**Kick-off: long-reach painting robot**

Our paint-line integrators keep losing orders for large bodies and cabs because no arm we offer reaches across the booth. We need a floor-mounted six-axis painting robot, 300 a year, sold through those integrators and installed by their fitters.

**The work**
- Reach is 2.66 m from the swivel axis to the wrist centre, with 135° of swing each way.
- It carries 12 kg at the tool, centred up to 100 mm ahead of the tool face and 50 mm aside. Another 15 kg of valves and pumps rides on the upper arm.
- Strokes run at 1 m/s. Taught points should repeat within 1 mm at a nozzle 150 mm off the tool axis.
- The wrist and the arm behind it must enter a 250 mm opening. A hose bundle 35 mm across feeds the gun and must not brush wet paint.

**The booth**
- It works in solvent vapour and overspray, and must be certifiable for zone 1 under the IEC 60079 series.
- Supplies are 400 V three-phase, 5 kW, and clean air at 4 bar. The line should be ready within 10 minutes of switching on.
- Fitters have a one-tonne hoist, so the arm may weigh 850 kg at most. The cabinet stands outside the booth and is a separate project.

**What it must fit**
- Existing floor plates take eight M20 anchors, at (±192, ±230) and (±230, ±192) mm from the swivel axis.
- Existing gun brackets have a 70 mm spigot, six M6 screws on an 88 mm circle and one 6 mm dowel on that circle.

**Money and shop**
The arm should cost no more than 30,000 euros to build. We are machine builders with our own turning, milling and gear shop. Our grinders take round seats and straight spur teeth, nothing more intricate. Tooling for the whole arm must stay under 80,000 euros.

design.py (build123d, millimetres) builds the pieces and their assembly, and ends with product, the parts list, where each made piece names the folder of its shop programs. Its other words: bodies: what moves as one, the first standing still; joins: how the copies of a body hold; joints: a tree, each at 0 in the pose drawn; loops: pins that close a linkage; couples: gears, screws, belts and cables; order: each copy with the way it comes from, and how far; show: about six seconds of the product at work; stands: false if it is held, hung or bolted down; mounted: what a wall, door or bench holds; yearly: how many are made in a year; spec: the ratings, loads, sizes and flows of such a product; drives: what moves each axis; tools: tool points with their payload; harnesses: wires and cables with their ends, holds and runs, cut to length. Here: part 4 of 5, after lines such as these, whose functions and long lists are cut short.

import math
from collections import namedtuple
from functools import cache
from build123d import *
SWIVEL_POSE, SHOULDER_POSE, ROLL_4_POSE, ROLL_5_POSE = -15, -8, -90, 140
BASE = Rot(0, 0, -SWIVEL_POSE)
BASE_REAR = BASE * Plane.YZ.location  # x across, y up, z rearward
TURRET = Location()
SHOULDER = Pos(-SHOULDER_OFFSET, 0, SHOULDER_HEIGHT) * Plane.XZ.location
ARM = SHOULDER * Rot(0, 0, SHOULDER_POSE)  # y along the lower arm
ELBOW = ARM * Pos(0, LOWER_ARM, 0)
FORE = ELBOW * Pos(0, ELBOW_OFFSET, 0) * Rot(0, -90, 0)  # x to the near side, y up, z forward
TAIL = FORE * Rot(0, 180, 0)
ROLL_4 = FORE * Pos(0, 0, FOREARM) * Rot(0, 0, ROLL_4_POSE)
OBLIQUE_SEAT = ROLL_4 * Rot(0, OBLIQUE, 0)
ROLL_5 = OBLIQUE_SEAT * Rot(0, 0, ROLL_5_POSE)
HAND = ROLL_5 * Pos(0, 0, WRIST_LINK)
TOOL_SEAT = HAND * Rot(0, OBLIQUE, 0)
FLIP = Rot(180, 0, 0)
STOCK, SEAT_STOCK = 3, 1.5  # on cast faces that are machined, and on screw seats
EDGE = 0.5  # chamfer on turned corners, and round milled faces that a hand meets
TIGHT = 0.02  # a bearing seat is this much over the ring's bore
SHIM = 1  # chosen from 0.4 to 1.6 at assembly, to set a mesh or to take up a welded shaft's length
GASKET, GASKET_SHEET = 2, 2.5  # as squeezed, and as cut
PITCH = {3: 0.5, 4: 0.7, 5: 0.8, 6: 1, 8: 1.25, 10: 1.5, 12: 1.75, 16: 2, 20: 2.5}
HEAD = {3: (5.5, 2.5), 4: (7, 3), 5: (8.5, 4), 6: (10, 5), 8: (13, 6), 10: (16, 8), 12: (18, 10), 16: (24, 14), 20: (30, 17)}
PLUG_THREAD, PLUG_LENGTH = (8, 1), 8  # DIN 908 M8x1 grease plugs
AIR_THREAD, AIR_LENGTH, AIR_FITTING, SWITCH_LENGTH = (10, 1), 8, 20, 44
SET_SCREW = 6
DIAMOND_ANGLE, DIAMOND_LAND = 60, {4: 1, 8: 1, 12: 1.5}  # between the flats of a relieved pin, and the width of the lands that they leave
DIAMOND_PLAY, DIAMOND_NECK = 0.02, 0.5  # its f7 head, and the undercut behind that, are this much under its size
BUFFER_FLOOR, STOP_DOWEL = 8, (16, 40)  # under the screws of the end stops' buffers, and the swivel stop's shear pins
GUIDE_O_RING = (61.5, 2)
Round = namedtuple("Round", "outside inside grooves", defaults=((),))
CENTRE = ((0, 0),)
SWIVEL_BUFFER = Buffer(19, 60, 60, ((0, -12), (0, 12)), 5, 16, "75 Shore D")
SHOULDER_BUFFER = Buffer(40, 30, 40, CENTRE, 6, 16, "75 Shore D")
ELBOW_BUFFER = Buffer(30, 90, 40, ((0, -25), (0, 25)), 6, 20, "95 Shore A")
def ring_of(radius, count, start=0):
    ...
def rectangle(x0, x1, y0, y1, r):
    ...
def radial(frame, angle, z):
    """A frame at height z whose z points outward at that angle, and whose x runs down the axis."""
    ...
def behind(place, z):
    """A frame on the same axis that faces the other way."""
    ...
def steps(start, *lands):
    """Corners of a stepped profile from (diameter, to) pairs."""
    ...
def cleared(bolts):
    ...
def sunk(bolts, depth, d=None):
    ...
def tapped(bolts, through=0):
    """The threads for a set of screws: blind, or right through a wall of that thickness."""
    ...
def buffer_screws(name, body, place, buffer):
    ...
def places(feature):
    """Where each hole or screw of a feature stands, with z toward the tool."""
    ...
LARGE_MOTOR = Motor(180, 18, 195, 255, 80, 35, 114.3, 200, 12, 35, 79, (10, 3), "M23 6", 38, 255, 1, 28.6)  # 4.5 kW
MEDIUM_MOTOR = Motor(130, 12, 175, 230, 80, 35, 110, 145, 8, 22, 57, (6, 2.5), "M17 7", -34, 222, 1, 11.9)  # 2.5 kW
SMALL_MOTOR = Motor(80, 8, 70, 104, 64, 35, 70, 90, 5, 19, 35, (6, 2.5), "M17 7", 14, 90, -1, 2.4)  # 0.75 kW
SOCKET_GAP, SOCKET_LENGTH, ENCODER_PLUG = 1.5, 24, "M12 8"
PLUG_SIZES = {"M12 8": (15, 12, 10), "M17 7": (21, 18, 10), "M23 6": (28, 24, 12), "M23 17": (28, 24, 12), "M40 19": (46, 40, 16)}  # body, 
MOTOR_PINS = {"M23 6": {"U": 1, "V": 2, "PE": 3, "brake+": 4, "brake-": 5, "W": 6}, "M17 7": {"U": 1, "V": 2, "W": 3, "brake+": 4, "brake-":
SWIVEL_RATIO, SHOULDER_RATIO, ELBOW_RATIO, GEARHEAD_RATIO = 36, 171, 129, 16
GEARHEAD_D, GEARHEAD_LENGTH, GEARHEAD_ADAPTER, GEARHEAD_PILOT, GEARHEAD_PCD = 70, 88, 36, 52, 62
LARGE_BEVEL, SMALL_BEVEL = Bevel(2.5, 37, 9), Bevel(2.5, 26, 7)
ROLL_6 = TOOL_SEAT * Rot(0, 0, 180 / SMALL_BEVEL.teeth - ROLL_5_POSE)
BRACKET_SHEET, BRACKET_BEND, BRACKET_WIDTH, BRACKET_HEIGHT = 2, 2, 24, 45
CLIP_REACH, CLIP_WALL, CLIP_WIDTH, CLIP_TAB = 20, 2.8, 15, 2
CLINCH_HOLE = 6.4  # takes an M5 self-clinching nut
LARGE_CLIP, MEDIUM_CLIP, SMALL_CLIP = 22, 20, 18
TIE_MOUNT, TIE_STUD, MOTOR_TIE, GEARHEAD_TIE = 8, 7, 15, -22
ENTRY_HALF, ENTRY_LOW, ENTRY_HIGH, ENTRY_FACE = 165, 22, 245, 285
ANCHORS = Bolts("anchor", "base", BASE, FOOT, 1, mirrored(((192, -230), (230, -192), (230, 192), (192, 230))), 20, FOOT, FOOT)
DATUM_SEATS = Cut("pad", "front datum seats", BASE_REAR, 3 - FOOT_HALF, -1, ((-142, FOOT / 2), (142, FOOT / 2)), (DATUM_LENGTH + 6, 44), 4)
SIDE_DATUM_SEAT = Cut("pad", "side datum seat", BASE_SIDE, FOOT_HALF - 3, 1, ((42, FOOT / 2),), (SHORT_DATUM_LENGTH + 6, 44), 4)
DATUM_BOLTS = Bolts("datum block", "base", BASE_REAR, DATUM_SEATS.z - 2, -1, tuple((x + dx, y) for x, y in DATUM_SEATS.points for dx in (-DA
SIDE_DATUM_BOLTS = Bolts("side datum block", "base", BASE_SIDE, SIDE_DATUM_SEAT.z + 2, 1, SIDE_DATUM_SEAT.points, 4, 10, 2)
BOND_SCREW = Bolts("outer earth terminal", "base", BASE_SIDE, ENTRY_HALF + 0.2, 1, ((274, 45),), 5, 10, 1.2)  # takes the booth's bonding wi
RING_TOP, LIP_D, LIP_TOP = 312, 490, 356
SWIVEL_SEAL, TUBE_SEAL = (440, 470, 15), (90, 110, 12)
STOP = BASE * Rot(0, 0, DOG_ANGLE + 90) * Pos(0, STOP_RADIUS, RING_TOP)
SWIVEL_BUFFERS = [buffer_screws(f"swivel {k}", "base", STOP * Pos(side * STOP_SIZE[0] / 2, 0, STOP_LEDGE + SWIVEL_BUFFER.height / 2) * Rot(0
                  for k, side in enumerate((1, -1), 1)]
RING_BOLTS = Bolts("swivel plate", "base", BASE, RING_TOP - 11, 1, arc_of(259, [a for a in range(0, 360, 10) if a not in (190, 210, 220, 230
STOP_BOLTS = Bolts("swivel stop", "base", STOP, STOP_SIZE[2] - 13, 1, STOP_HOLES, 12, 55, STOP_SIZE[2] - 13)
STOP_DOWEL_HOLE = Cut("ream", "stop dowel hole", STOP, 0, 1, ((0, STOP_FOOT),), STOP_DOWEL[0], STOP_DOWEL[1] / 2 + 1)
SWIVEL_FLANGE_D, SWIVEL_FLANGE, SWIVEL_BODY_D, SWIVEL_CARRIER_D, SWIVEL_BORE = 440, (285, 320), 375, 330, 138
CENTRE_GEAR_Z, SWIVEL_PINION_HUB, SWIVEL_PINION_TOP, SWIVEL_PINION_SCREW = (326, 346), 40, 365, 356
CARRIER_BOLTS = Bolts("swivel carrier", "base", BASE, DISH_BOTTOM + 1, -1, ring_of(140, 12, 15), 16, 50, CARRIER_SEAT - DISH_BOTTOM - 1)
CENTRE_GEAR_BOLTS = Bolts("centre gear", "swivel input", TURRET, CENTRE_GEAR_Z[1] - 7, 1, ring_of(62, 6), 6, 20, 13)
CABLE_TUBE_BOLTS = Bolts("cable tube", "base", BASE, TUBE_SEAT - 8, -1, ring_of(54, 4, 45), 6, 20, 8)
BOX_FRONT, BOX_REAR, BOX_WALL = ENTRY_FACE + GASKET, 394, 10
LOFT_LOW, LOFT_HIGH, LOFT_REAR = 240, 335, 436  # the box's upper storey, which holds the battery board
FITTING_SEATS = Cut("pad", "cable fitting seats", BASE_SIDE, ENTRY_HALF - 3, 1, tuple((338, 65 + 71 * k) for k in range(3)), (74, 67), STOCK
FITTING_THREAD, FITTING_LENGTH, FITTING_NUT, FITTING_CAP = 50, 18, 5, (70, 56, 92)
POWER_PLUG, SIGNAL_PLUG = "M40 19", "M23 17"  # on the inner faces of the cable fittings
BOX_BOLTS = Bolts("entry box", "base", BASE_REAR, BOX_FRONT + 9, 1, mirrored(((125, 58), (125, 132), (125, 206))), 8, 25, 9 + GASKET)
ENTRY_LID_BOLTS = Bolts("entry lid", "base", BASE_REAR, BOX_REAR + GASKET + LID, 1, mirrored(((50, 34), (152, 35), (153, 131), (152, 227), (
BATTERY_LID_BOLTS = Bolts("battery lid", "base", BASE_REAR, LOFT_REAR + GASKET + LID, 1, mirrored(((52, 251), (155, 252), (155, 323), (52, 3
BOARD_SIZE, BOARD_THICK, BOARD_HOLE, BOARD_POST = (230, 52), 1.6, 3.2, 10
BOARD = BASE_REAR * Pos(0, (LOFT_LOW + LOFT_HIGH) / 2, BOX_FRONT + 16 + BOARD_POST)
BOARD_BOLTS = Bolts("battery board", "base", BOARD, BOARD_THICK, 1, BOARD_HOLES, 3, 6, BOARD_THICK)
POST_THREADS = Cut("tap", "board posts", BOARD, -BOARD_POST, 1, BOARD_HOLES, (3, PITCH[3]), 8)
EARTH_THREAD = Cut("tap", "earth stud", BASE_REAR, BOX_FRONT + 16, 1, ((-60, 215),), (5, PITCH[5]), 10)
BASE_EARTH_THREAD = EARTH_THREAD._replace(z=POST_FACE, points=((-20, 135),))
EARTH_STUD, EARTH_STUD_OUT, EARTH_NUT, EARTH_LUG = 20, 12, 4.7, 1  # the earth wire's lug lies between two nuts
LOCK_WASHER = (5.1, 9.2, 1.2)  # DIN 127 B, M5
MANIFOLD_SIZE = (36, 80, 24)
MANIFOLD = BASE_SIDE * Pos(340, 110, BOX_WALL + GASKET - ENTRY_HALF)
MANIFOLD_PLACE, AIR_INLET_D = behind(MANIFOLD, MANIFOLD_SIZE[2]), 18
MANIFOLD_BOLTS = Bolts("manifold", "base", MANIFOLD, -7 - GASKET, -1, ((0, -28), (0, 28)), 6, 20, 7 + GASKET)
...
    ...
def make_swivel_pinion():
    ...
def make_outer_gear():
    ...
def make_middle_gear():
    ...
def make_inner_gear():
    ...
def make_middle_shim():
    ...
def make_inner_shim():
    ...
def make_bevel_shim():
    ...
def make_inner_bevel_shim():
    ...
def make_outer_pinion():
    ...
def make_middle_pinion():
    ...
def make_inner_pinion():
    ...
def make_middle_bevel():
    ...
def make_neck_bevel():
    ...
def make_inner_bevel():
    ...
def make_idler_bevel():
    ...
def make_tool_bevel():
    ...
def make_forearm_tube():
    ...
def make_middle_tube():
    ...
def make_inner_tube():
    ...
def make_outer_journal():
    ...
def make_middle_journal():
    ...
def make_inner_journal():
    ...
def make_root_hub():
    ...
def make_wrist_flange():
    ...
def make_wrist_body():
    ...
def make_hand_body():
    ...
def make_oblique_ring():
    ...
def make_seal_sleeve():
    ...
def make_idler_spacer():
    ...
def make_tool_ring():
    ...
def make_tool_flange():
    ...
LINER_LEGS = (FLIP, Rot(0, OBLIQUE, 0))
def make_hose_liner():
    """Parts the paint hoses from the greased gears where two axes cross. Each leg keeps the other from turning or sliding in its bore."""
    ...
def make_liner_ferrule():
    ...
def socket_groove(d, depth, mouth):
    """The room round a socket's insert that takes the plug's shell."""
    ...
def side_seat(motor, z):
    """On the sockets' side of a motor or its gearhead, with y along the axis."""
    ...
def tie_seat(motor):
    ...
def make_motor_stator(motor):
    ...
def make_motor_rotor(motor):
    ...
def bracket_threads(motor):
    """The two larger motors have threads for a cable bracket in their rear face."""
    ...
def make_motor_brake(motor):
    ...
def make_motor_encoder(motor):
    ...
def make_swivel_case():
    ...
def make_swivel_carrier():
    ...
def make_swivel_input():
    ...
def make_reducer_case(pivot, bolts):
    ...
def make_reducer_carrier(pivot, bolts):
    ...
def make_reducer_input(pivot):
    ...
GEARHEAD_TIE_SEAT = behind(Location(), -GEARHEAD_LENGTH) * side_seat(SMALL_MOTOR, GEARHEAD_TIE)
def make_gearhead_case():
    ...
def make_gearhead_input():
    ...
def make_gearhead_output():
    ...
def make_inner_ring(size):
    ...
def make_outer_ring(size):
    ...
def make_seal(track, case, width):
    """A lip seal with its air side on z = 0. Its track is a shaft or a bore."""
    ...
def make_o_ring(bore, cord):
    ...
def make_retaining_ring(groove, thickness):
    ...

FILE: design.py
def make_root_nut():
    outside, width = ROOT_NUT
    with BuildPart() as nut:
        turned(Round((*steps(0, (outside, width - 5)), (114, width)), steps(0, (ROOT_THREAD[0], width))))
        with PolarLocations(outside / 2, 4):
            Box(8, 10, 3 * width, mode=Mode.SUBTRACT)
    return nut.part


def shank(d, length):
    spun(((0, 0), (d, 0), (d, 0.6 - length), (d - 1.2, -length), (0, -length)))


@cache
def make_screw(m, length):
    head, socket = HEAD[m]
    with BuildPart() as screw:
        shank(m, length)
        spun(((0, 0), (head, 0), (head, 0.9 * m), (head - 0.2 * m, m), (0, m)))
        hexagon(socket, 0.45 * m, m, Mode.SUBTRACT)
    return screw.part


def make_set_screw():
    with BuildPart() as screw:
        shank(5, SET_SCREW)
        hexagon(2.5, -2.3, 0, Mode.SUBTRACT)
    return screw.part


@cache
def make_dowel(d, length):
    with BuildPart() as dowel:
        disc(d, 0, length)
        chamfer(dowel.edges().filter_by(GeomType.CIRCLE), d / 10)
    return dowel.part


@cache
def make_diamond_pin(d, length, shank):
    """A locating pin whose head bears only on two lands, toward +y and -y, and so leaves room along x."""
    slope, land = math.tan(math.radians(DIAMOND_ANGLE / 2)), DIAMOND_LAND[d]
    reach = (math.sqrt(d ** 2 - land ** 2) + land / slope) / 2
    width, head = reach * slope, shank + DIAMOND_NECK
    with BuildPart() as pin:
        disc(d - DIAMOND_PLAY, head, length)
        chamfer(level(pin, length), d / 10)
        disc(d - DIAMOND_NECK, shank, head)
        with BuildSketch(Plane.XY.offset(shank)):
            Polygon((width, 0), (0, reach), (-width, 0), (0, -reach))
        extrude(amount=length, mode=Mode.INTERSECT)
        disc(d + TIGHT, 0, shank)
        chamfer(level(pin, 0), d / 10)
    return pin.part


def make_eye_bolt():
    (collar_d, collar), (inner, outer) = EYE_COLLAR, EYE_RING
    with BuildPart() as bolt:
        shank(EYE_M, EYE_SHANK)
        spun(((0, 0), (collar_d, 0), (collar_d, 5.5), (8, collar), (0, collar)))
        with Locations(Pos(0, 0, EYE_HEIGHT - outer / 2) * Rot(90, 0, 0)):
            Torus((outer + inner) / 4, (outer - inner) / 4)
    return bolt.part


def make_plug():
    with BuildPart() as plug:
        shank(PLUG_THREAD[0], PLUG_LENGTH)
        spun(((0, 0), (12, 0), (12, 2.5), (11, 3), (0, 3)))
        hexagon(4, -1, 3, Mode.SUBTRACT)
    return plug.part


def threaded_fitting(thread_d, length, across, height, profile, bore):
    """A stud below z = 0, a hexagon on it, a turned top, and bores from (diameter, from, to) triples."""
    with BuildPart() as fitting:
        shank(thread_d, length)
        hexagon(across, 0, height)
        spun(((0, height), *profile, (0, profile[-1][1])))
        for d, z0, z1 in bore:
            disc(d, z0, z1, mode=Mode.SUBTRACT)
    return fitting.part


def make_grease_nipple():
    return threaded_fitting(PLUG_THREAD[0], PLUG_LENGTH, 13, 12, ((6, 12), (4.9, 15), (6.5, 16.5), (6.5, 17.5), (3.2, 20)), [(2, -PLUG_LENGTH, 20)])


def make_air_fitting():
    return threaded_fitting(AIR_THREAD[0], AIR_LENGTH, 13, 6, steps(6, (11.8, 17), (10, AIR_FITTING)), [(4.5, -AIR_LENGTH, 4), (6.2, 4, AIR_FITTING)])


def make_pressure_switch():
    return threaded_fitting(AIR_THREAD[0], AIR_LENGTH, 24, 10, steps(10, (26, 36), (8, SWITCH_LENGTH)), [(3, -AIR_LENGTH, 4), (6, SWITCH_LENGTH - 7, SWITCH_LENGTH)])


def make_flow_switch():
    with BuildPart() as switch:
        add(threaded_fitting(WIDE_THREAD[0], WIDE_LENGTH, 24, 10, steps(10, (26, 36), (8, SWITCH_LENGTH)), [(9, -WIDE_LENGTH, 26), (6, SWITCH_LENGTH - 7, SWITCH_LENGTH)]))
        disc(8, -14, 14, frame=radial(Location(), 0, 19), mode=Mode.SUBTRACT)
    return switch.part


def make_exhaust_valve():
    with BuildPart() as valve:
        add(threaded_fitting(WIDE_THREAD[0], WIDE_LENGTH, 22, 8, steps(8, (20, 26), (24, 36)), [(9, -WIDE_LENGTH, 24)]))
        disc(8, -11, 11, frame=radial(Location(), 0, 18), mode=Mode.SUBTRACT)
    return valve.part


def make_purge_socket():
    with BuildPart() as socket:
        add(threaded_fitting(WIDE_THREAD[0], WIDE_LENGTH, 20, 5, steps(5, (12, 17)), [(8.5, 8, 17)]))
        disc(14, -PURGE_SOCKET_NOSE, 0)
        socket_groove(*PLUG_SIZES[ENCODER_PLUG][1:], behind(Location(), -PURGE_SOCKET_NOSE))
    return socket.part


def make_earth_stud():
    with BuildPart() as stud:
        shank(5, EARTH_STUD)
    return stud.part


def make_earth_nut():
    with BuildPart() as nut:
        hexagon(8, 0, EARTH_NUT)
        disc(5, 0, EARTH_NUT, mode=Mode.SUBTRACT)
    return nut.part


def make_lock_washer():
    bore, outside, thickness = LOCK_WASHER
    with BuildPart() as washer:
        disc(outside, 0, thickness)
        disc(bore, 0, thickness, mode=Mode.SUBTRACT)
        block((0, outside), (-0.3, 0.3), (0, thickness), mode=Mode.SUBTRACT)
    return washer.part


def make_clinch_nut():
    with BuildPart() as nut:
        spun(((5, -0.9), (CLINCH_HOLE, -0.9), (CLINCH_HOLE, 0), (8.7, 0), (8.7, 2), (5, 2)))
    return nut.part


def make_board_post():
    return threaded_fitting(3, 6, 5.5, BOARD_POST - 0.5, steps(BOARD_POST - 0.5, (5.4, BOARD_POST)), [(3, 4, BOARD_POST)])


def make_feed_through(plug):
    """A potted bulkhead connector for the machine cable, with a socket for the harness on its inner face."""
    with BuildPart() as fitting:
        add(threaded_fitting(FITTING_THREAD, FITTING_LENGTH, 58, 16, steps(16, (52, 28), (60, FITTING_CAP[1]), (50, FITTING_CAP[1] + 20)), [(42, FITTING_CAP[1], FITTING_CAP[2])]))
        socket_groove(*PLUG_SIZES[plug][1:], behind(Location(), -FITTING_LENGTH))
    return fitting.part


def make_fitting_cap():
    d, z0, z1 = FITTING_CAP
    with BuildPart() as cap:
        disc(d, z0, z1)
        fillet(level(cap, z1), 5)
        disc(5, z0, z1, ring_of(d / 2 + 1.5, 18), mode=Mode.SUBTRACT)
        disc(FITTING_THREAD, z0, z1 - 5, mode=Mode.SUBTRACT)
    return cap.part


def make_fitting_nut():
    with BuildPart() as nut:
        hexagon(58, 0, FITTING_NUT)
        disc(FITTING_THREAD, 0, FITTING_NUT, mode=Mode.SUBTRACT)
    return nut.part


@cache
def make_p_clip(d):
    middle = Pos(0, 0, d / 2 + CLIP_WALL) * Rot(90, 0, 0)
    with BuildPart() as clip:
        disc(d + 2 * CLIP_WALL - 0.2, -CLIP_WIDTH / 2, CLIP_WIDTH / 2, frame=middle)
        slab(rectangle(-3, CLIP_REACH + 6, -6, 6, 3), 0, CLIP_TAB)
        disc(d, -CLIP_WIDTH, CLIP_WIDTH, frame=middle, mode=Mode.SUBTRACT)
        disc(5.3, 0, CLIP_TAB, [(CLIP_REACH, 0)], mode=Mode.SUBTRACT)
    return clip.part


def make_tie_mount():
    with BuildPart() as mount:
        shank(5, TIE_STUD)
        slab(rectangle(-5, 5, -8, 8, 2), 0, TIE_MOUNT)
        block((-5, 5), (-4.5, 4.5), (2.5, TIE_MOUNT - 2.5), mode=Mode.SUBTRACT)
    return mount.part


def make_purge_nozzle():
    with BuildPart() as nozzle:
        add(threaded_fitting(5, TIE_STUD, 12, 8, steps(8, (11, NOZZLE)), [(4, 2, 8), (6.2, 8, NOZZLE)]))
        disc(3, -8, 8, frame=radial(Location(), 30, 4.5), mode=Mode.SUBTRACT)
    return nozzle.part


@cache
def make_buffer(buffer):
    bolts = buffer_screws("stop", None, Location(), buffer)
    with BuildPart() as piece:
        Box(buffer.height, buffer.width, buffer.length, align=(Align.CENTER, Align.CENTER, Align.MIN))
        chamfer(level(piece, buffer.length), EDGE)
        machine((sunk(bolts, buffer.length), cleared(bolts)))
    return piece.part


# ================================================================ where the standard parts go
MIDDLE_BEVEL_PLACE = ROLL_4 * Rot(0, 0, ROLL_5_POSE + 180 / LARGE_BEVEL.teeth) * FLIP
INNER_BEVEL_PLACE = ROLL_4 * Rot(0, 0, 180 / SMALL_BEVEL.teeth) * FLIP
Bearing = namedtuple("Bearing", "kind size place inner outer")  # inner and outer: the body and the copy that carry the ring

BEARINGS = {
    "Shoulder": Bearing("thin section bearing", SHOULDER_PIVOT.bearing, ARM * Pos(0, 0, SHOULDER_PIVOT.bearing_z), ("turret", "Shoulder sleeve-1"), ("lower arm", "Lower arm-1")),
    "Elbow": Bearing("thin section bearing", ELBOW_PIVOT.bearing, ELBOW * Pos(0, 0, ELBOW_PIVOT.bearing_z), ("lower arm", "Elbow sleeve-1"), ("upper arm", "Elbow housing-1")),
    "Root": Bearing("crossed roller bearing", ROOT_BEARING, FORE * Pos(0, 0, ROOT_BEARING_Z), ("forearm", "Root hub-1"), ("upper arm", "Collar-1")),
    "Outer shaft": Bearing("thin section bearing", OUTER_BEARING, FORE * Pos(0, 0, OUTER_BEARING_Z), ("forearm", "Outer journal-1"), ("upper arm", "Barrel-1")),
    "Middle shaft": Bearing("thin section bearing", MIDDLE_BEARING, FORE * Pos(0, 0, MIDDLE_BEARING_Z), ("middle shaft", "Middle journal-1"), ("forearm", "Outer journal-1")),
    "Inner shaft": Bearing("thin section bearing", INNER_BEARING, FORE * Pos(0, 0, GEAR_WALL[0]), ("inner shaft", "Inner journal-1"), ("upper arm", "Elbow housing-1")),
    "Middle bevel": Bearing("crossed roller bearing", SLIM_BEARING, MIDDLE_BEVEL_PLACE * Pos(0, 0, MIDDLE_BEVEL_SEAT), ("middle shaft", "Middle bevel-1"), ("forearm", "Wrist flange-1")),
    "Inner bevel": Bearing("thin section bearing", INNER_BEVEL_BEARING, INNER_BEVEL_PLACE * Pos(0, 0, INNER_BEVEL_SEAT), ("inner shaft", "Inner bevel-1"), ("middle shaft", "Middle bevel-1")),
    "Oblique": Bearing("crossed roller bearing", OBLIQUE_BEARING, ROLL_5 * Pos(0, 0, OBLIQUE_BEARING_Z), ("wrist", "Neck bevel-1"), ("forearm", "Wrist body-1")),
    "Idler": Bearing("crossed roller bearing", SLIM_BEARING, ROLL_5 * Pos(0, 0, IDLER_BEARING_Z), ("idler", "Idler bevel-1"), ("wrist", "Neck bevel-1")),
    "Tool": Bearing("crossed roller bearing", SLIM_BEARING, TOOL_SEAT * Pos(0, 0, TOOL_BEARING_Z), ("flange", "Tool bevel-1"), ("wrist", "Hand body-1")),
    **{f"{shaft} pinion": Bearing("thin section bearing", PINION_BEARING, place * Pos(0, 0, GEAR_FACE), (f"pinion {axis}", f"{shaft} pinion-1"), ("upper arm", "Barrel-1"))
       for axis, shaft, place in zip(WRIST_AXES, SHAFTS, PINIONS)},
}
# These bearings are pressed on their shafts only; their outer rings slide into their seats.
SLIDING_RINGS = (PINION_BEARING, SLIM_BEARING, OBLIQUE_BEARING)
# These small ball bearings are pressed on both rings, and have the wider clearance for it.
C3_BEARINGS = (OUTER_BEARING, MIDDLE_BEARING, INNER_BEARING, INNER_BEVEL_BEARING)
Seal = namedtuple("Seal", "size place body housing")
SEALS = {
    "Swivel seal": Seal(SWIVEL_SEAL, behind(BASE, LIP_TOP), "base", "Swivel plate-1"),
    "Cable tube seal": Seal(TUBE_SEAL, behind(TURRET, GEAR_ROOM + 20), "turret", "Turret-1"),
    "Shoulder drum seal": Seal(SHOULDER_PIVOT.seal, behind(ARM, SHOULDER_PIVOT.drum_end), "lower arm", "Lower arm-1"),
    "Shoulder case seal": Seal(SHOULDER_PIVOT.case_seal, behind(SHOULDER, FAR_CHEEK[1] - 3), "turret", "Turret-1"),
    "Elbow drum seal": Seal(ELBOW_PIVOT.seal, behind(ELBOW, ELBOW_PIVOT.drum_end), "upper arm", "Elbow housing-1"),
    "Elbow case seal": Seal(ELBOW_PIVOT.case_seal, behind(ELBOW, FAR_EAR - 4), "lower arm", "Lower arm-1"),
    "Inner shaft seal": Seal(GUIDE_SEAL, FORE * Pos(0, 0, GUIDE_SEAL_Z), "upper arm", "Hose guide-1"),
    "Root seal": Seal(ROOT_SEAL, behind(FORE, ROOT_SEAL_Z), "upper arm", "Nose cap-1"),
    "Oblique seal": Seal(OBLIQUE_SEAL, behind(OBLIQUE_SEAT, OBLIQUE_RING_END), "forearm", "Oblique ring-1"),
    "Tool seal": Seal(TOOL_SEAL, behind(TOOL_SEAT, TOOL_RING_END), "wrist", "Tool ring-1"),
}
LINERS = (ROLL_4, TOOL_SEAT * FLIP)
RETAINERS = {  # name: shaft, groove, thickness, places
    "Outer gear retainer": (90, 86.5, 3, [behind(FORE, GEAR_PLANES[0])]),
    "Middle gear retainer": (60, 56.5, 2, [behind(FORE, GEAR_PLANES[1])]),
    "Inner gear retainer": (50, 46.5, 2, [FORE * Pos(0, 0, GEAR_PLANES[2] + GEAR_HUB), behind(FORE, GEAR_PLANES[2])]),
    "Inner shaft retainer": (45, 43, 2, [behind(FORE, GEAR_WALL[0] - SHIM)]),
    "Idler retainer": (70, 67, 2.5, [behind(OBLIQUE_SEAT, IDLER_BEARING_Z)]),
}
SCREW_SETS = [
    DATUM_BOLTS, SIDE_DATUM_BOLTS, BOND_SCREW, RING_BOLTS, STOP_BOLTS, *SWIVEL_BUFFERS, CARRIER_BOLTS, CENTRE_GEAR_BOLTS, CABLE_TUBE_BOLTS, BOX_BOLTS, ENTRY_LID_BOLTS, BATTERY_LID_BOLTS,
    BOARD_BOLTS, MANIFOLD_BOLTS, *SWIVEL_CASE_BOLTS, SWIVEL_MOTOR_BOLTS, DOG_BOLTS, HOOD_BOLTS, *SHOULDER_BUFFERS, DOME_BOLTS,
    SHOULDER_FLANGE_BOLTS, SHOULDER_CASE_BOLTS, SHOULDER_CARRIER_BOLTS, SHOULDER_HUB_BOLTS, SHOULDER_SLEEVE_BOLTS, SHOULDER_MOTOR_BOLTS,
    ELBOW_FLANGE_BOLTS, ELBOW_CASE_BOLTS, ELBOW_CARRIER_BOLTS, ELBOW_HUB_BOLTS, ELBOW_SLEEVE_BOLTS, ELBOW_MOTOR_BOLTS, *ELBOW_BUFFERS,
    PEAR_BOLTS, *LID_BOLTS, *INDEX_BOLTS, GEARHEAD_BOLTS, *WRIST_MOTOR_BOLTS, REAR_COVER_BOLTS, GUIDE_BOLTS, BARREL_BOLTS, BLANKING_SCREWS, COLLAR_BOLTS, NOSE_BOLTS,
    WRIST_BOLTS, OBLIQUE_BOLTS, *NECK_BOLTS, HAND_BOLTS, TOOL_RING_BOLTS, TOOL_FLANGE_BOLTS, *BRACKET_BOLTS.values(), *CLIP_BOLTS.values()]
SCREW_SIZES = sorted({(bolts.m, bolts.length) for bolts in SCREW_SETS})
TIE_MOUNTS = [  # one by each motor's sockets: body, place
    ("turret", SWIVEL_MOTOR * Pos(*bracket_threads(MEDIUM_MOTOR)[0], MEDIUM_MOTOR.body)),
    ("lower arm", SHOULDER_MOTOR * tie_seat(LARGE_MOTOR)), ("upper arm", ELBOW_MOTOR * tie_seat(MEDIUM_MOTOR)),
    *(("upper arm", place * side_seat(SMALL_MOTOR, GEARHEAD_TIE)) for place in WRIST_MOTORS)]
FITTINGS = places(FITTING_SEATS)
EARTHS = [places(thread)[0] for thread in (EARTH_THREAD, BASE_EARTH_THREAD)]
EARTH_LUG_SEATS = [place * Pos(0, 0, LOCK_WASHER[2] + EARTH_NUT) for place in EARTHS]
AIR_FITTINGS = [MANIFOLD * FLIP, MANIFOLD * Pos(0, 0, MANIFOLD_SIZE[2])]
SET_SCREWS = [place * radial(Location(), 0, z) * Pos(0, 0, wheel.keyway[1] - 0.2 + SET_SCREW)
              for place, wheel, z in ((SWIVEL_PINION_PLACE, SWIVEL_WHEEL, SWIVEL_PINION_SCREW), *zip(PINIONS, PINION_WHEELS, [PINION_SCREW] * 3))]


def screws(m, length):
    return [place * make_screw(m, length) for bolts in SCREW_SETS if (bolts.m, bolts.length) == (m, length) for place in places(bolts)]


def inner_ring(name):
    return BEARINGS[name].place * make_inner_ring(BEARINGS[name].size)


def outer_ring(name):
    return BEARINGS[name].place * make_outer_ring(BEARINGS[name].size)


def lip_seal(name):
    return SEALS[name].place * make_seal(*SEALS[name].size)


def retainers(name):
    _, groove, thickness, seats = RETAINERS[name]
    return [place * make_retaining_ring(groove, thickness) for place in seats]


if __name__ == "__main__":
    datum_block, bracket, index_plate = make_datum_block(), make_cable_bracket(), make_index_plate()
    arm_lid, arm_lid_gasket, hose_liner, clinch_nut, earth_nut = make_arm_lid(), make_arm_lid_gasket(), make_hose_liner(), make_clinch_nut(), make_earth_nut()
    set_screw, dowel, eye_bolt, plug, nipple = make_set_screw(), make_dowel(DOWEL_D, DOWEL_LENGTH), make_eye_bolt(), make_plug(), make_grease_nipple()
    power_fitting, fitting_cap, fitting_nut = make_feed_through(POWER_PLUG), make_fitting_cap(), make_fitting_nut()
    air_fitting, board_post, liner_ferrule, tie_mount = make_air_fitting(), make_board_post(), make_liner_ferrule(), make_tie_mount()
    assembly = Compound(children=[
        BASE * make_base(),  # Base-1
        *[place * datum_block for place in places(DATUM_SEATS)],  # Datum block
        places(SIDE_DATUM_SEAT)[0] * make_short_datum_block(),  # Short datum block-1
        *[place * make_screw(ANCHORS.m, ANCHORS.length) for place in places(ANCHORS)],  # Anchor bolt
        BASE * make_swivel_plate(),  # Swivel plate-1
        STOP * make_swivel_stop(),  # Swivel stop-1
        *[bolts.frame * make_buffer(SWIVEL_BUFFER) for bolts in SWIVEL_BUFFERS],  # Swivel buffer
        *[bolts.frame * make_buffer(SHOULDER_BUFFER) for bolts in SHOULDER_BUFFERS],  # Stop buffer
        *[places(hole)[0] * Pos(0, 0, 1 - hole.depth) * make_dowel(STOP_DOWEL[0] + TIGHT, STOP_DOWEL[1]) for hole in (STOP_DOWEL_HOLE, DOG_DOWEL_HOLE)],  # Stop pin
        BASE * make_cable_tube(),  # Cable tube-1
        BASE_REAR * Pos(0, 0, ENTRY_FACE) * make_entry_box_gasket(),  # Entry box gasket-1
        BASE_REAR * make_entry_box(),  # Entry box-1
        BASE_REAR * Pos(0, 0, BOX_REAR) * make_entry_lid_gasket(),  # Entry lid gasket-1
        BASE_REAR * Pos(0, 0, BOX_REAR + GASKET) * make_entry_lid(),  # Entry lid-1
        BASE_REAR * Pos(0, 0, LOFT_REAR) * make_battery_lid_gasket(),  # Battery lid gasket-1
        BASE_REAR * Pos(0, 0, LOFT_REAR + GASKET) * make_battery_lid(),  # Battery lid-1
        BOARD * make_battery_board(),  # Battery board-1
        *[place * board_post for place in places(POST_THREADS)],  # Board post
        *[place * Pos(0, 0, EARTH_STUD_OUT) * make_earth_stud() for place in EARTHS],  # Earth stud
        *[place * make_lock_washer() for place in (*EARTHS, *places(tapped(BOND_SCREW)))],  # Earth lock washer
        *[place * Pos(0, 0, z) * earth_nut for z in (-EARTH_NUT, EARTH_LUG) for place in EARTH_LUG_SEATS],  # Earth nut
        *[place * power_fitting for place in FITTINGS[:2]],  # Power feed-through
        FITTINGS[2] * make_feed_through(SIGNAL_PLUG),  # Signal feed-through-1
        *[place * fitting_cap for place in FITTINGS],  # Feed-through cap
        *[behind(place, STOCK - BOX_WALL) * fitting_nut for place in FITTINGS],  # Feed-through nut
        MANIFOLD * Pos(0, 0, -GASKET) * make_manifold_gasket(),  # Manifold gasket-1
        MANIFOLD_PLACE * make_air_manifold(),  # Air manifold-1
        *[place * air_fitting for place in AIR_FITTINGS],  # Air fitting
        places(SWITCH_PORT)[0] * make_pressure_switch(),  # Pressure switch-1
        places(EXHAUST_PORT)[0] * make_exhaust_valve(),  # Exhaust valve-1
        FLOW_SWITCH * make_flow_switch(),  # Flow switch-1
        places(PURGE_SOCKET_PORT)[0] * make_purge_socket(),  # Purge feed-through-1
        BASE * make_swivel_carrier(),  # Swivel reducer carrier-1
        TURRET * make_swivel_case(),  # Swivel reducer case-1
        TURRET * make_swivel_input(),  # Swivel reducer input-1
        TURRET * make_centre_gear(),  # Centre gear-1
        TURRET * make_turret(),  # Turret-1
        DOG * make_swivel_dog(),  # Swivel dog-1
        *[place * Rot(0, 0, turn) * eye_bolt for place, turn in zip(places(FRONT_EYES) + places(REAR_EYES), EYE_TURNS)],  # Eye bolt
        SWIVEL_PINION_PLACE * make_swivel_pinion(),  # Swivel pinion-1
        *[place * make_motor_stator(MEDIUM_MOTOR) for place in (SWIVEL_MOTOR, ELBOW_MOTOR)],  # Medium motor stator
        *[place * make_motor_rotor(MEDIUM_MOTOR) for place in (SWIVEL_PINION_PLACE * Pos(0, 0, MOTOR_SEAT), ELBOW_MOTOR)],  # Medium motor rotor
        *[place * make_motor_brake(MEDIUM_MOTOR) for place in (SWIVEL_MOTOR, ELBOW_MOTOR)],  # Medium motor brake
        *[place * make_motor_encoder(MEDIUM_MOTOR) for place in (SWIVEL_MOTOR, ELBOW_MOTOR)],  # Medium motor encoder
        Pos(0, 0, CHAMBER_TOP) * make_hood_gasket(),  # Hood gasket-1
        TURRET * make_motor_hood(),  # Motor hood-1
        SHOULDER * Pos(0, 0, NEAR_CHEEK[1]) * make_dome_gasket(),  # Dome gasket-1
        SHOULDER * make_shoulder_dome(),  # Shoulder dome-1
        SHOULDER * make_shoulder_sleeve(),  # Shoulder sleeve-1
        SHOULDER * make_shoulder_hub(),  # Shoulder hub-1
        SHOULDER * make_reducer_carrier(SHOULDER_PIVOT, SHOULDER_CARRIER_BOLTS),  # Shoulder reducer carrier-1
        ARM * make_reducer_case(SHOULDER_PIVOT, SHOULDER_CASE_BOLTS),  # Shoulder reducer case-1
        ARM * make_reducer_input(SHOULDER_PIVOT),  # Shoulder reducer input-1
        ARM * make_shoulder_motor_plate(),  # Shoulder motor plate-1
        SHOULDER_MOTOR * make_motor_stator(LARGE_MOTOR),  # Large motor stator-1
        ARM * Pos(0, 0, SHOULDER_PIVOT.motor_face) * make_motor_rotor(LARGE_MOTOR),  # Large motor rotor-1
        SHOULDER_MOTOR * make_motor_brake(LARGE_MOTOR),  # Large motor brake-1
        SHOULDER_MOTOR * make_motor_encoder(LARGE_MOTOR),  # Large motor encoder-1
        ARM * make_lower_arm(),  # Lower arm-1
        *[place * arm_lid_gasket for place in LID_PLACES],  # Arm lid gasket
        *[place * Pos(0, 0, GASKET) * arm_lid for place in LID_PLACES],  # Arm lid
        *[place * index_plate for place in INDEX_PLACES],  # Index plate
        *[bolts.frame * make_buffer(ELBOW_BUFFER) for bolts in ELBOW_BUFFERS],  # Elbow buffer
        ELBOW * Pos(0, 0, ELBOW_PIVOT.cheek[1]) * make_elbow_cover_gasket(),  # Elbow cover gasket-1
        ELBOW * make_elbow_cover(),  # Elbow cover-1
        ELBOW * make_elbow_sleeve(),  # Elbow sleeve-1
        ELBOW * make_elbow_hub(),  # Elbow hub-1
        ELBOW * make_reducer_carrier(ELBOW_PIVOT, ELBOW_CARRIER_BOLTS),  # Elbow reducer carrier-1
        ELBOW * make_reducer_case(ELBOW_PIVOT, ELBOW_CASE_BOLTS),  # Elbow reducer case-1
        ELBOW * make_reducer_input(ELBOW_PIVOT),  # Elbow reducer input-1
        ELBOW * make_elbow_motor_plate(),  # Elbow motor plate-1
        places(ELBOW_DOWEL_HOLES)[0] * Pos(0, 0, -ELBOW_DOWEL_SUNK) * make_dowel(*ELBOW_DOWEL),  # Elbow dowel-1
        places(ELBOW_DOWEL_HOLES)[1] * Pos(0, 0, -ELBOW_DOWEL_SUNK) * Rot(0, 0, ELBOW_DOWEL_ANGLE) * make_diamond_pin(*ELBOW_DOWEL, ELBOW_DOWEL_SUNK),  # Elbow diamond pin-1
        FORE * make_elbow_housing(),  # Elbow housing-1
        TAIL * Pos(0, 0, -MOTOR_BOX_END) * make_rear_cover_gasket(),  # Rear cover gasket-1
        TAIL * make_rear_cover(),  # Rear cover-1
        FORE * make_hose_guide(),  # Hose guide-1
        *[FORE * Pos(0, 0, (z0 + z1) / 2) * make_o_ring(*GUIDE_O_RING) for _, z0, z1 in HOSE_GUIDE.grooves],  # Hose guide O-ring
        *[place * make_motor_stator(SMALL_MOTOR) for place in WRIST_MOTORS],  # Small motor stator
        *[place * make_motor_rotor(SMALL_MOTOR) for place in WRIST_MOTORS],  # Small motor rotor
        *[place * make_motor_brake(SMALL_MOTOR) for place in WRIST_MOTORS],  # Small motor brake
        *[place * make_motor_encoder(SMALL_MOTOR) for place in WRIST_MOTORS],  # Small motor encoder
        *[behind(place, -GEARHEAD_LENGTH) * make_gearhead_case() for place in WRIST_MOTORS],  # Gearhead case
        *[behind(place, -GEARHEAD_LENGTH) * make_gearhead_input() for place in WRIST_MOTORS],  # Gearhead input
        *[place * Pos(0, 0, GEAR_WALL[0]) * make_gearhead_output() for place in PINIONS],  # Gearhead output
        PINIONS[0] * make_outer_pinion(),  # Outer pinion-1
        PINIONS[1] * make_middle_pinion(),  # Middle pinion-1
        PINIONS[2] * make_inner_pinion(),  # Inner pinion-1
        *[place * set_screw for place in SET_SCREWS],  # Set screw
        places(DOWEL_HOLES)[0] * Pos(0, 0, -DOWEL_SUNK) * dowel,  # Dowel-1
        places(DOWEL_HOLES)[1] * Pos(0, 0, -DOWEL_SUNK) * make_diamond_pin(DOWEL_D, DOWEL_LENGTH, DOWEL_SUNK),  # Diamond pin-1
        FORE * make_barrel(),  # Barrel-1
        FORE * make_collar(),  # Collar-1
        FORE * make_nose_cap(),  # Nose cap-1
        FORE * make_outer_gear(),  # Outer gear-1
        FORE * make_middle_gear(),  # Middle gear-1
        FORE * make_inner_gear(),  # Inner gear-1
        behind(FORE, MIDDLE_BEARING_Z) * make_middle_shim(),  # Middle shim-1
        behind(FORE, GEAR_WALL[0]) * make_inner_shim(),  # Inner shim-1

        *[behind(place, z) * make_bevel_shim() for place, z in ((MIDDLE_BEVEL_PLACE, MIDDLE_BEVEL_SEAT), (ROLL_6, TOOL_BEARING_Z), (ROLL_6, TOOL_BEARING_END + SHIM))],  # Bevel shim
        behind(INNER_BEVEL_PLACE, INNER_BEVEL_SEAT) * make_inner_bevel_shim(),  # Inner bevel shim-1
        FORE * make_outer_journal(),  # Outer journal-1
        FORE * make_middle_journal(),  # Middle journal-1
        FORE * make_inner_journal(),  # Inner journal-1
        FORE * make_forearm_tube(),  # Forearm tube-1
        FORE * make_middle_tube(),  # Middle tube-1
        FORE * make_inner_tube(),  # Inner tube-1
        FORE * make_root_hub(),  # Root hub-1
        FORE * Pos(0, 0, ROOT_BEARING_Z - ROOT_NUT[1]) * make_root_nut(),  # Root nut-1
        ROLL_4 * make_wrist_flange(),  # Wrist flange-1
        MIDDLE_BEVEL_PLACE * make_middle_bevel(),  # Middle bevel-1
        INNER_BEVEL_PLACE * make_inner_bevel(),  # Inner bevel-1
        ROLL_4 * make_wrist_body(),  # Wrist body-1
        OBLIQUE_SEAT * make_oblique_ring(),  # Oblique ring-1
        ROLL_5 * make_seal_sleeve(),  # Seal sleeve-1
        *[places(holes)[0] * Pos(0, 0, -HAND_DOWEL_SUNK) * make_dowel(*HAND_DOWEL) for holes in (HAND_DOWEL_HOLES, SPINDLE_DOWEL_HOLES)],  # Hand dowel
        places(HAND_DOWEL_HOLES)[1] * Pos(0, 0, -HAND_DOWEL_SUNK) * Rot(0, 0, 90) * make_diamond_pin(*HAND_DOWEL, HAND_DOWEL_SUNK),  # Hand diamond pin-1
        places(SPINDLE_DOWEL_HOLES)[1] * Pos(0, 0, -HAND_DOWEL_SUNK) * Rot(0, 0, SPINDLE_DOWEL_ANGLE) * make_diamond_pin(*HAND_DOWEL, HAND_DOWEL_SUNK),  # Hand diamond pin-2
        ROLL_5 * make_neck_bevel(),  # Neck bevel-1
        OBLIQUE_SEAT * make_idler_bevel(),  # Idler bevel-1
        ROLL_5 * make_idler_spacer(),  # Idler spacer-1
        HAND * make_hand_body(),  # Hand body-1
        *[place * hose_liner for place in LINERS],  # Hose liner
        *[place * leg * liner_ferrule for place in LINERS for leg in LINER_LEGS],  # Liner ferrule
        *[behind(place * leg, LINER_LEG) * make_seal(LINER_TRACK, LINER_SEAL[0], LINER_SEAL[2]) for place in LINERS for leg in LINER_LEGS],  # Liner seal
        ROLL_6 * make_tool_bevel(),  # Tool bevel-1
        TOOL_SEAT * make_tool_ring(),  # Tool ring-1
        ROLL_6 * make_tool_flange(),  # Tool flange-1
        *[place * bracket for _, place in BRACKETS.values()],  # Cable bracket
        *[behind(place * Pos(CLIP_REACH, 0), BRACKET_HEIGHT - BRACKET_SHEET) * clinch_nut for _, place in BRACKETS.values()],  # Clinch nut
        *[place * make_p_clip(d) for _, place, d in CLIPS.values() if d == LARGE_CLIP],  # Large clip
        *[place * make_p_clip(d) for _, place, d in CLIPS.values() if d == MEDIUM_CLIP],  # Medium clip
        *[place * make_p_clip(d) for _, place, d in CLIPS.values() if d == SMALL_CLIP],  # Small clip
        *[place * tie_mount for _, place in TIE_MOUNTS],  # Tie mount
        places(NOZZLE_THREAD)[0] * make_purge_nozzle(),  # Purge nozzle-1
        *[place * plug for _, ports in PLUGS.values() for place in places(ports)],  # Plug
        *[places(port)[0] * nipple for port in (SHOULDER_NIPPLE, ELBOW_NIPPLE, SWIVEL_NIPPLE, GEAR_NIPPLE)],  # Grease nipple
        inner_ring("Shoulder"),  # Shoulder bearing inner ring-1
        outer_ring("Shoulder"),  # Shoulder bearing outer ring-1
        inner_ring("Elbow"),  # Elbow bearing inner ring-1
        outer_ring("Elbow"),  # Elbow bearing outer ring-1
        inner_ring("Root"),  # Root bearing inner ring-1
        outer_ring("Root"),  # Root bearing outer ring-1
        inner_ring("Outer shaft"),  # Outer shaft bearing inner ring-1
        outer_ring("Outer shaft"),  # Outer shaft bearing outer ring-1
        inner_ring("Middle shaft"),  # Middle shaft bearing inner ring-1
        outer_ring("Middle shaft"),  # Middle shaft bearing outer ring-1
        inner_ring("Inner shaft"),  # Inner shaft bearing inner ring-1
        outer_ring("Inner shaft"),  # Inner shaft bearing outer ring-1
        inner_ring("Middle bevel"),  # Middle bevel bearing inner ring-1
        outer_ring("Middle bevel"),  # Middle bevel bearing outer ring-1
        inner_ring("Inner bevel"),  # Inner bevel bearing inner ring-1
        outer_ring("Inner bevel"),  # Inner bevel bearing outer ring-1
        inner_ring("Oblique"),  # Oblique bearing inner ring-1
        outer_ring("Oblique"),  # Oblique bearing outer ring-1
        inner_ring("Idler"),  # Idler bearing inner ring-1
        outer_ring("Idler"),  # Idler bearing outer ring-1
        inner_ring("Tool"),  # Tool bearing inner ring-1
        outer_ring("Tool"),  # Tool bearing outer ring-1
        inner_ring("Outer pinion"),  # Outer pinion bearing inner ring-1
        outer_ring("Outer pinion"),  # Outer pinion bearing outer ring-1
        inner_ring("Middle pinion"),  # Middle pinion bearing inner ring-1
        outer_ring("Middle pinion"),  # Middle pinion bearing outer ring-1
        inner_ring("Inner pinion"),  # Inner pinion bearing inner ring-1
        outer_ring("Inner pinion"),  # Inner pinion bearing outer ring-1
        lip_seal("Swivel seal"),  # Swivel seal-1
        lip_seal("Cable tube seal"),  # Cable tube seal-1
        lip_seal("Shoulder drum seal"),  # Shoulder drum seal-1
        lip_seal("Shoulder case seal"),  # Shoulder case seal-1
        lip_seal("Elbow drum seal"),  # Elbow drum seal-1
        lip_seal("Elbow case seal"),  # Elbow case seal-1
        lip_seal("Inner shaft seal"),  # Inner shaft seal-1
        lip_seal("Root seal"),  # Root seal-1
        lip_seal("Oblique seal"),  # Oblique seal-1
        lip_seal("Tool seal"),  # Tool seal-1
        *retainers("Outer gear retainer"),  # Outer gear retainer
        *retainers("Middle gear retainer"),  # Middle gear retainer
        *retainers("Inner gear retainer"),  # Inner gear retainer
        *retainers("Inner shaft retainer"),  # Inner shaft retainer
        *retainers("Idler retainer"),  # Idler retainer
        *screws(3, 6),  # Screw M3x6
        *screws(4, 10),  # Screw M4x10
        *screws(4, 16),  # Screw M4x16
        *screws(4, 35),  # Screw M4x35
        *screws(5, 8),  # Screw M5x8
        *screws(5, 10),  # Screw M5x10
        *screws(5, 16),  # Screw M5x16
        *screws(5, 20),  # Screw M5x20
        *screws(6, 16),  # Screw M6x16
        *screws(6, 20),  # Screw M6x20
        *screws(6, 25),  # Screw M6x25
        *screws(6, 35),  # Screw M6x35
        *screws(8, 12),  # Screw M8x12
        *screws(8, 25),  # Screw M8x25
        *screws(8, 30),  # Screw M8x30
        *screws(8, 35),  # Screw M8x35
        *screws(10, 25),  # Screw M10x25
        *screws(10, 45),  # Screw M10x45
        *screws(12, 30),  # Screw M12x30
        *screws(12, 35),  # Screw M12x35
        *screws(12, 45),  # Screw M12x45
        *screws(12, 55),  # Screw M12x55
        *screws(16, 50),  # Screw M16x50
        *screws(16, 70),  # Screw M16x70
        *screws(16, 90),  # Screw M16x90
    ])


# ================================================================ the product
def point(frame, x=0, y=0, z=0):
    return list((frame * Pos(x, y, z)).position)


def heading(frame, x=0, y=0, z=1):
    return list((frame * Pos(x, y, z)).position - frame.position)


def copies(name, count, first=1):
    return [f"{name}-{k}" for k in range(first, first + count)]


def ones(*names):
    return [f"{name}-1" for name in names]


def screw_names(bolts):
    same = [other for other in SCREW_SETS if (other.m, other.length) == (bolts.m, bolts.length)]
    before = same[:[other.name for other in same].index(bolts.name)]
    return copies(f"Screw M{bolts.m}x{bolts.length}", len(bolts.points), 1 + sum(len(other.points) for other in before))


def plug_names(name):
    before = list(PLUGS.values())[:list(PLUGS).index(name)]
    return copies("Plug", len(PLUGS[name][1].points), 1 + sum(len(ports.points) for _, ports in before))


CLIP_KINDS = {LARGE_CLIP: "Large clip", MEDIUM_CLIP: "Medium clip", SMALL_CLIP: "Small clip"}


def clip_name(name):
    size = CLIPS[name][2]
    return f"{CLIP_KINDS[size]}-{[other for other in CLIPS if CLIPS[other][2] == size].index(name) + 1}"


def bracket_parts(name):
    return [f"{part}-{list(BRACKETS).index(name) + 1}" for part in ("Cable bracket", "Clinch nut")]


def rings(name):
    return [f"{name} bearing inner ring-1", f"{name} bearing outer ring-1"]


def motor_parts(size, k, parts=("stator", "brake", "encoder", "rotor")):
    return [f"{size} motor {part}-{k}" for part in parts]


def motor_case(size, k):
    return motor_parts(size, k)[:3]


def reducer_parts(joint):
    return [f"{joint} reducer {part}-1" for part in ("case", "carrier", "input")]


# ---------------------------------------------------------------- pieces
WHITE, GREY, BLACK, BRIGHT, ZINC = "#ecece8 paint", "#6b7490 paint", "blackened steel", "steel", "#b9a257 zinc steel"
IRON, CAST_ALUMINIUM, ALUMINIUM, SHEET = "ductile iron", "aluminium A356", "aluminium 6061-T6", "aluminium 5052-H32"
STEEL, C45, GEAR_STEEL, STAINLESS, RUBBER = "structural steel S355", "steel C45", "case-hardening steel 16MnCr5", "stainless steel 303", "rubber FKM"
MADE = (  # material, finish, pieces
    (IRON, WHITE, ("Base", "Swivel plate", "Turret", "Shoulder hub", "Shoulder motor plate")),
    (CAST_ALUMINIUM, WHITE, ("Entry box", "Motor hood", "Shoulder dome", "Lower arm", "Elbow cover", "Elbow housing", "Rear cover", "Barrel")),
    (CAST_ALUMINIUM, GREY, ("Wrist body", "Hand body")),
    (ALUMINIUM, WHITE, ("Collar", "Nose cap")),
    (ALUMINIUM, "aluminium", ("Air manifold", "Hose guide")),
    (SHEET, WHITE, ("Entry lid", "Battery lid", "Arm lid")),
    (STEEL, WHITE, ("Elbow hub", "Elbow motor plate", "Forearm tube", "Root hub", "Wrist flange")),
    (STEEL, BRIGHT, ("Outer journal", "Middle journal", "Inner journal", "Middle tube", "Inner tube", "Idler spacer")),
    (C45, BRIGHT, ("Cable tube", "Shoulder sleeve", "Elbow sleeve")),
    (C45, BLACK, ("Datum block", "Short datum block", "Swivel stop", "Swivel dog")),
    ("mild steel S235", BLACK, ("Index plate",)),
    ("steel DC01", "zinc steel", ("Cable bracket",)),
    ("steel DC01", BRIGHT, ("Middle shim", "Inner shim", "Bevel shim", "Inner bevel shim")),
    (GEAR_STEEL, BRIGHT, ("Centre gear", "Swivel pinion", "Outer gear", "Middle gear", "Inner gear", "Outer pinion", "Middle pinion", "Inner pinion",
                          "Middle bevel", "Neck bevel", "Inner bevel", "Idler bevel", "Tool bevel")),
    (STAINLESS, "stainless steel", ("Oblique ring", "Tool ring", "Tool flange")),
    ("stainless steel 420", "ground steel", ("Seal sleeve",)),
    (RUBBER, "black rubber", ("Entry box gasket", "Manifold gasket", "Entry lid gasket", "Battery lid gasket", "Hood gasket", "Dome gasket", "Arm lid gasket", "Elbow cover gasket", "Rear cover gasket")),
    ("PA12", "black paint", ("Hose liner",)),
    ("FR4", "green plastic", ("Battery board",)),
    ("phosphor bronze", "bronze", ("Liner ferrule",)),
)


def male(d, pitch, length):
    return {"male": True, "d": d, "pitch": pitch, "from": [0, 0, 0], "to": [0, 0, -length]}


def female(d, pitch, z0, z1, points=CENTRE):
    return [{"male": False, "d": d, "pitch": pitch, "from": [x, y, z0], "to": [x, y, z1]} for x, y in points]


def tie_thread(place):
    return [{"male": False, "d": 5, "pitch": PITCH[5], "from": point(place), "to": point(place, z=-TIE_STUD - 3)}]


def threads_for(bolts):
    cut = tapped(bolts)
    return female(*cut.size, cut.z, cut.z - cut.way * cut.depth, cut.points)


def bought(name, material, finish, grams, threads=()):
    return {"bought": name, "material": material, "finish": finish, "grams": round(grams, 1), **({"threads": list(threads)} if threads else {})}


def motor_entries(size, motor, rating, grams):
    pins = ", ".join(f"{pin} {lead}" for lead, pin in MOTOR_PINS[motor.plug].items())
    name = f"AC servo motor {motor.side} frame, 400 V, {rating}, {motor.torque} N m, with {'' if motor == SMALL_MOTOR else 'oil-tight flange, '}24 V spring brake and geared multi-turn absolute encoder without battery in a {motor.cap} mm cap; poles {pins}"
    threads = {"brake": female(5, PITCH[5], motor.body, motor.body - 12, bracket_threads(motor)) + tie_thread(tie_seat(motor)) if motor != SMALL_MOTOR else ()}
    shares = (("stator", "black paint", 0.56), ("rotor", BRIGHT, 0.23), ("brake", "black paint", 0.19), ("encoder", "#8a1c1c plastic", 0.02))
    return {f"{size} motor {part}": bought(name, "steel", finish, share * grams, threads.get(part, ())) for part, finish, share in shares}


def reducer_entries(joint, name, grams, case_threads, carrier_threads, input_threads=()):
    return {f"{joint} reducer {part}": bought(name, "steel", BRIGHT, *rest) for part, *rest in zip(("case", "carrier", "input"), grams, (case_threads, carrier_threads, input_threads))}


def ring_volume(size):
    return math.pi / 4 * (size[1] ** 2 - size[0] ** 2) * size[2] / 1000


def sized(size):
    return " x ".join(map(str, size))


GEARHEAD = f"planetary gearbox {GEARHEAD_D} mm, {GEARHEAD_RATIO}:1, 44 N m"
FITTING_THREADS = [male(FITTING_THREAD, 1.5, FITTING_LENGTH), {**female(FITTING_THREAD, 1.5, FITTING_CAP[1], FITTING_CAP[1] + 20)[0], "male": True}]
PIECES = {
    **{name: {"folder": name.lower().replace(" ", "_"), "material": material, "finish": finish} for material, finish, names in MADE for name in names},
    **motor_entries("Large", LARGE_MOTOR, "4.5 kW, 12 A", 23000),
    **motor_entries("Medium", MEDIUM_MOTOR, "2.5 kW, 7 A", 12000),
    **motor_entries("Small", SMALL_MOTOR, "0.75 kW, 2.2 A", 3200),
    **reducer_entries("Swivel", f"hollow cycloidal reducer with main bearings, {SWIVEL_RATIO}:1, 3136 N m", (28000, 49000, 3000),
                      [thread for bolts in SWIVEL_CASE_BOLTS for thread in female(16, PITCH[16], *reversed(SWIVEL_FLANGE), bolts.points)], threads_for(CARRIER_BOLTS), threads_for(CENTRE_GEAR_BOLTS)),
    **reducer_entries("Shoulder", f"cycloidal reducer with main bearings, {SHOULDER_RATIO}:1, 4900 N m", (13800, 42000, 1150), (), threads_for(SHOULDER_CARRIER_BOLTS)),
    **reducer_entries("Elbow", f"cycloidal reducer with main bearings, {ELBOW_RATIO}:1, 1225 N m", (4700, 8900, 400), (), threads_for(ELBOW_CARRIER_BOLTS)),
    "Gearhead case": bought(GEARHEAD, "steel", "aluminium", 1200, female(5, PITCH[5], 0, -10, ring_of(GEARHEAD_PCD / 2, 4, 45))
                            + female(5, PITCH[5], -GEARHEAD_LENGTH, 15 - GEARHEAD_LENGTH, ring_of(SMALL_MOTOR.pcd / 2, 4, 45)) + tie_thread(GEARHEAD_TIE_SEAT)),
    "Gearhead input": bought(GEARHEAD, "steel", BRIGHT, 250),
    "Gearhead output": bought(GEARHEAD, "steel", BRIGHT, 400),
    **{f"{name} bearing {ring} ring": bought(f"{unit.kind} {sized(unit.size)}, sealed, {'C3' if unit.size in C3_BEARINGS else 'normal'} clearance", "bearing steel", "ground steel", density * ring_volume(unit.size))
       for name, unit in BEARINGS.items() for ring, density in (("inner", 2.3), ("outer", 3.6))},
    **{name: bought(f"rotary shaft seal {sized(unit.size)}, type A, FKM", RUBBER, "black rubber", 2.2 * ring_volume(unit.size)) for name, unit in SEALS.items()},
    **{name: {**bought(f"shaft circlip {shaft} x {thickness} without lugs, groove {groove}", "spring steel", BLACK, 7.8 * ring_volume((groove, groove + 9, thickness))), "flexible": True}
       for name, (shaft, groove, thickness, _) in RETAINERS.items()},
    **{f"Screw M{m}x{length}": {"bought": f"ISO4762 M{m}x{length}", "finish": ZINC} for m, length in SCREW_SIZES},
    **{name: bought(f"cushioned harness clamp for a {d} mm bundle, M5 foot", "zinc steel", "black rubber", 11) for d, name in CLIP_KINDS.items()},
    "Anchor bolt": bought("anchor bolt M20 with socket head, drawn to the floor line", "steel", BLACK, 135, [male(ANCHORS.m, PITCH[ANCHORS.m], ANCHORS.length)]),
    "Clinch nut": {"bought": "CLINCH M5"},
    "Earth stud": {"bought": f"ROD M5x{EARTH_STUD}"},
    "Earth nut": {"bought": "ISO4032 M5"},
    "Earth lock washer": bought(f"spring lock washer M5, DIN 127 B, {sized(LOCK_WASHER)}", "spring steel", "zinc steel", 0.4),
    "Set screw": {"bought": f"ISO4026 M5x{SET_SCREW}"},
    "Dowel": {"bought": f"ISO2338 {DOWEL_D}x{DOWEL_LENGTH}"},
    "Hand dowel": {"bought": "ISO2338 {}x{}".format(*HAND_DOWEL)},
    "Elbow dowel": {"bought": "ISO2338 {}x{}".format(*ELBOW_DOWEL)},
    "Diamond pin": bought(f"diamond locating pin {DOWEL_D} x {DOWEL_LENGTH}, hardened, shank p6, head f7", "steel", BRIGHT, 6.6),
    "Elbow diamond pin": bought(f"diamond locating pin {sized(ELBOW_DOWEL)}, hardened, shank p6, head f7", "steel", BRIGHT, 17),
    "Hand diamond pin": bought(f"diamond locating pin {sized(HAND_DOWEL)}, hardened, shank p6, head f7", "steel", BRIGHT, 1.3),
    "Root nut": bought("bearing lock nut KM20, M100x2, self-locking", "steel", BRIGHT, 700, female(*ROOT_THREAD[:2], 0, ROOT_NUT[1])),
    "Hose guide O-ring": {"bought": "ORING {}x{}".format(*GUIDE_O_RING), "material": RUBBER},
    "Liner seal": bought(f"rotary lip seal {sized(LINER_SEAL)}, lip outside, FKM on a steel ring", RUBBER, "black rubber", 2.2),
    "Eye bolt": bought(f"eye bolt DIN580 M{EYE_M}, 700 kg, steel C15E", "steel", WHITE, 273, [male(EYE_M, PITCH[EYE_M], EYE_SHANK)]),
    "Plug": bought("screw plug DIN908 M8x1 with captive seal, steel, hexagon socket 4", "steel", ZINC, 5, [male(*PLUG_THREAD, PLUG_LENGTH)]),
    "Grease nipple": bought("grease nipple M8x1, straight, long hexagon", "brass", "brass", 16, [male(*PLUG_THREAD, PLUG_LENGTH)]),
    "Air fitting": bought("push-in pneumatic fitting M10x1, 6 mm tube, straight, 10 bar", "brass", "nickel", 14, [male(*AIR_THREAD, AIR_LENGTH)]),
    "Pressure switch": bought("differential pressure switch 5 mbar, M10x1, 4-pole M8 socket with the contact on 1 and 4, intrinsically safe 24 V 20 mA", "brass", "nickel", 90, [male(*AIR_THREAD, AIR_LENGTH)]),
    "Flow switch": bought(f"air flow switch for a pre-purge of {PURGE_MINUTES} minutes, closes at {PURGE_FLOW} l/min, M16x1.5, 4-pole M8 socket with the contact on 1 and 4, intrinsically safe 24 V 20 mA", "brass", "nickel", 130, [male(*WIDE_THREAD, WIDE_LENGTH)]),
    "Exhaust valve": bought("purge relief valve 30 mbar with spark arrester, M16x1.5", "brass", "brass", 80, [male(*WIDE_THREAD, WIDE_LENGTH)]),
    "Purge feed-through": bought("potted bulkhead connector M16x1.5, M12 socket each side, 4 poles, for intrinsically safe circuits, 30 V", "brass", "nickel", 45, [male(*WIDE_THREAD, WIDE_LENGTH)]),
    "Board post": bought("brass board pillar M3, 10 high, with stud", "brass", "brass", 2.2, [male(3, PITCH[3], 6), *female(3, PITCH[3], BOARD_POST, 4)]),
    "Power feed-through": bought("potted bulkhead connector M50x1.5 with flange seal, 19 poles with earth on 4, 10, 16 and 19, 630 V 20 A, M40 socket inside", "brass", WHITE, 750, FITTING_THREADS),
    "Signal feed-through": bought("potted bulkhead connector M50x1.5 with flange seal, 17 poles, 60 V 5 A, M23 socket inside", "brass", WHITE, 700, FITTING_THREADS),
    "Feed-through cap": bought("screw cap for bulkhead connector M50x1.5", "PA6", "black plastic", 85, female(FITTING_THREAD, 1.5, FITTING_CAP[1], FITTING_CAP[2] - 5)),
    "Feed-through nut": bought("hex lock nut M50x1.5, 58 across flats", "brass", "nickel", 40, female(FITTING_THREAD, 1.5, 0, FITTING_NUT)),
    "Tie mount": bought("cable tie mount with M5 stud", "PA6", "black plastic", 2, [male(5, PITCH[5], TIE_STUD)]),
    "Purge nozzle": bought("push-in air diffuser for 6 mm tube, with M5 stud", "brass", "nickel", 12, [male(5, PITCH[5], TIE_STUD)]),
    **{name: bought(f"urethane block buffer {sized(buffer[:3])}, {buffer.hardness}, counterbored for M{buffer.m}", "TPU", finish, grams)
       for name, buffer, finish, grams in (("Swivel buffer", SWIVEL_BUFFER, "black rubber", 71), ("Stop buffer", SHOULDER_BUFFER, "black rubber", 53),
                                           ("Elbow buffer", ELBOW_BUFFER, "#d9d9c0 plastic", 121))},
    "Stop pin": bought(f"hardened dowel pin {sized(STOP_DOWEL)}, p6", "hardened steel, 60 HRC", "ground steel", 62),
}

# ---------------------------------------------------------------- what moves as one
BARREL_PINS, ELBOW_PINS = ones("Dowel", "Diamond pin"), ones("Elbow dowel", "Elbow diamond pin")
HAND_PINS, SPINDLE_PINS = ([f"Hand dowel-{k}", f"Hand diamond pin-{k}"] for k in (1, 2))
BODIES = {
    "base": ones("Base"),
    "turret": [*ones("Turret", "Swivel reducer case", "Swivel dog", "Hood gasket", "Motor hood", "Dome gasket", "Shoulder dome", "Shoulder sleeve", "Shoulder hub", "Shoulder reducer carrier"),
               *motor_case("Medium", 1), *copies("Eye bolt", 4), *copies("Stop buffer", 2), "Stop pin-2", "Grease nipple-3"],
    "swivel input": ones("Swivel reducer input", "Centre gear"),
    "swivel rotor": ones("Medium motor rotor", "Swivel pinion", "Set screw"),
    "lower arm": [*ones("Lower arm", "Shoulder motor plate", "Shoulder reducer case", "Index plate", "Grease nipple", "Elbow cover gasket", "Elbow cover", "Elbow sleeve", "Elbow hub", "Elbow reducer carrier"),
                  *motor_case("Large", 1), *copies("Arm lid", 2), *copies("Arm lid gasket", 2), *copies("Elbow buffer", 2)],
    "shoulder rotor": ones("Large motor rotor", "Shoulder reducer input"),
    "upper arm": [*ones("Elbow housing", "Elbow motor plate", "Elbow reducer case", "Rear cover gasket", "Rear cover", "Hose guide", "Purge nozzle", "Barrel", "Collar", "Nose cap"), "Index plate-2", "Grease nipple-2",
                  *motor_case("Medium", 2), *(part for k in (1, 2, 3) for part in motor_case("Small", k)), *copies("Gearhead case", 3), *BARREL_PINS, *copies("Hose guide O-ring", 2), *ELBOW_PINS, "Grease nipple-4"],
    "elbow rotor": ["Medium motor rotor-2", "Elbow reducer input-1"],
    **{f"rotor {axis}": [f"Small motor rotor-{k}", f"Gearhead input-{k}"] for k, axis in enumerate(WRIST_AXES, 1)},
    **{f"pinion {axis}": [f"{shaft} pinion-1", f"Gearhead output-{k}", f"Set screw-{k + 1}"] for k, (axis, shaft) in enumerate(zip(WRIST_AXES, SHAFTS), 1)},
    "forearm": [*ones("Forearm tube", "Outer journal", "Root hub", "Root nut", "Outer gear", "Outer gear retainer", "Wrist flange", "Wrist body", "Oblique ring", "Hose liner"),
                *copies("Liner ferrule", 2), *copies("Liner seal", 2)],
    "middle shaft": ones("Middle tube", "Middle journal", "Middle bevel", "Middle shim", "Bevel shim", "Middle gear retainer"),
    "middle gear": ones("Middle gear"),
    "inner gear": ones("Inner gear"),
    "inner shaft": [*ones("Inner tube", "Inner journal", "Inner bevel", "Inner shim", "Inner bevel shim", "Inner shaft retainer"), *copies("Inner gear retainer", 2)],
    "wrist": [*ones("Hand body", "Neck bevel", "Seal sleeve", "Idler spacer", "Tool ring"), "Hose liner-2", *copies("Liner ferrule", 2, 3), *copies("Liner seal", 2, 3), *HAND_PINS],
    "idler": ones("Idler bevel", "Idler retainer"),
    "flange": [*ones("Tool flange", "Tool bevel"), *copies("Bevel shim", 2, 2), *SPINDLE_PINS],
}
for body, names in (*((bolts.body, screw_names(bolts)) for bolts in SCREW_SETS), *((PLUGS[name][0], plug_names(name)) for name in PLUGS),
                    *((CLIPS[name][0], [clip_name(name)]) for name in CLIPS), *((BRACKETS[name][0], bracket_parts(name)) for name in BRACKETS),
                    *((unit.body, ones(name)) for name, unit in SEALS.items()), *((mount[0], [f"Tie mount-{k}"]) for k, mount in enumerate(TIE_MOUNTS, 1)),
                    *((side[0], [ring]) for name, unit in BEARINGS.items() for side, ring in zip((unit.inner, unit.outer), rings(name)))):
    BODIES[body] += names

WELDS = (("Forearm tube", "Outer journal"), ("Forearm tube", "Root hub"), ("Forearm tube", "Wrist flange"),
         ("Middle tube", "Middle journal"), ("Middle tube", "Middle bevel"), ("Inner tube", "Inner journal"), ("Inner tube", "Inner bevel"))
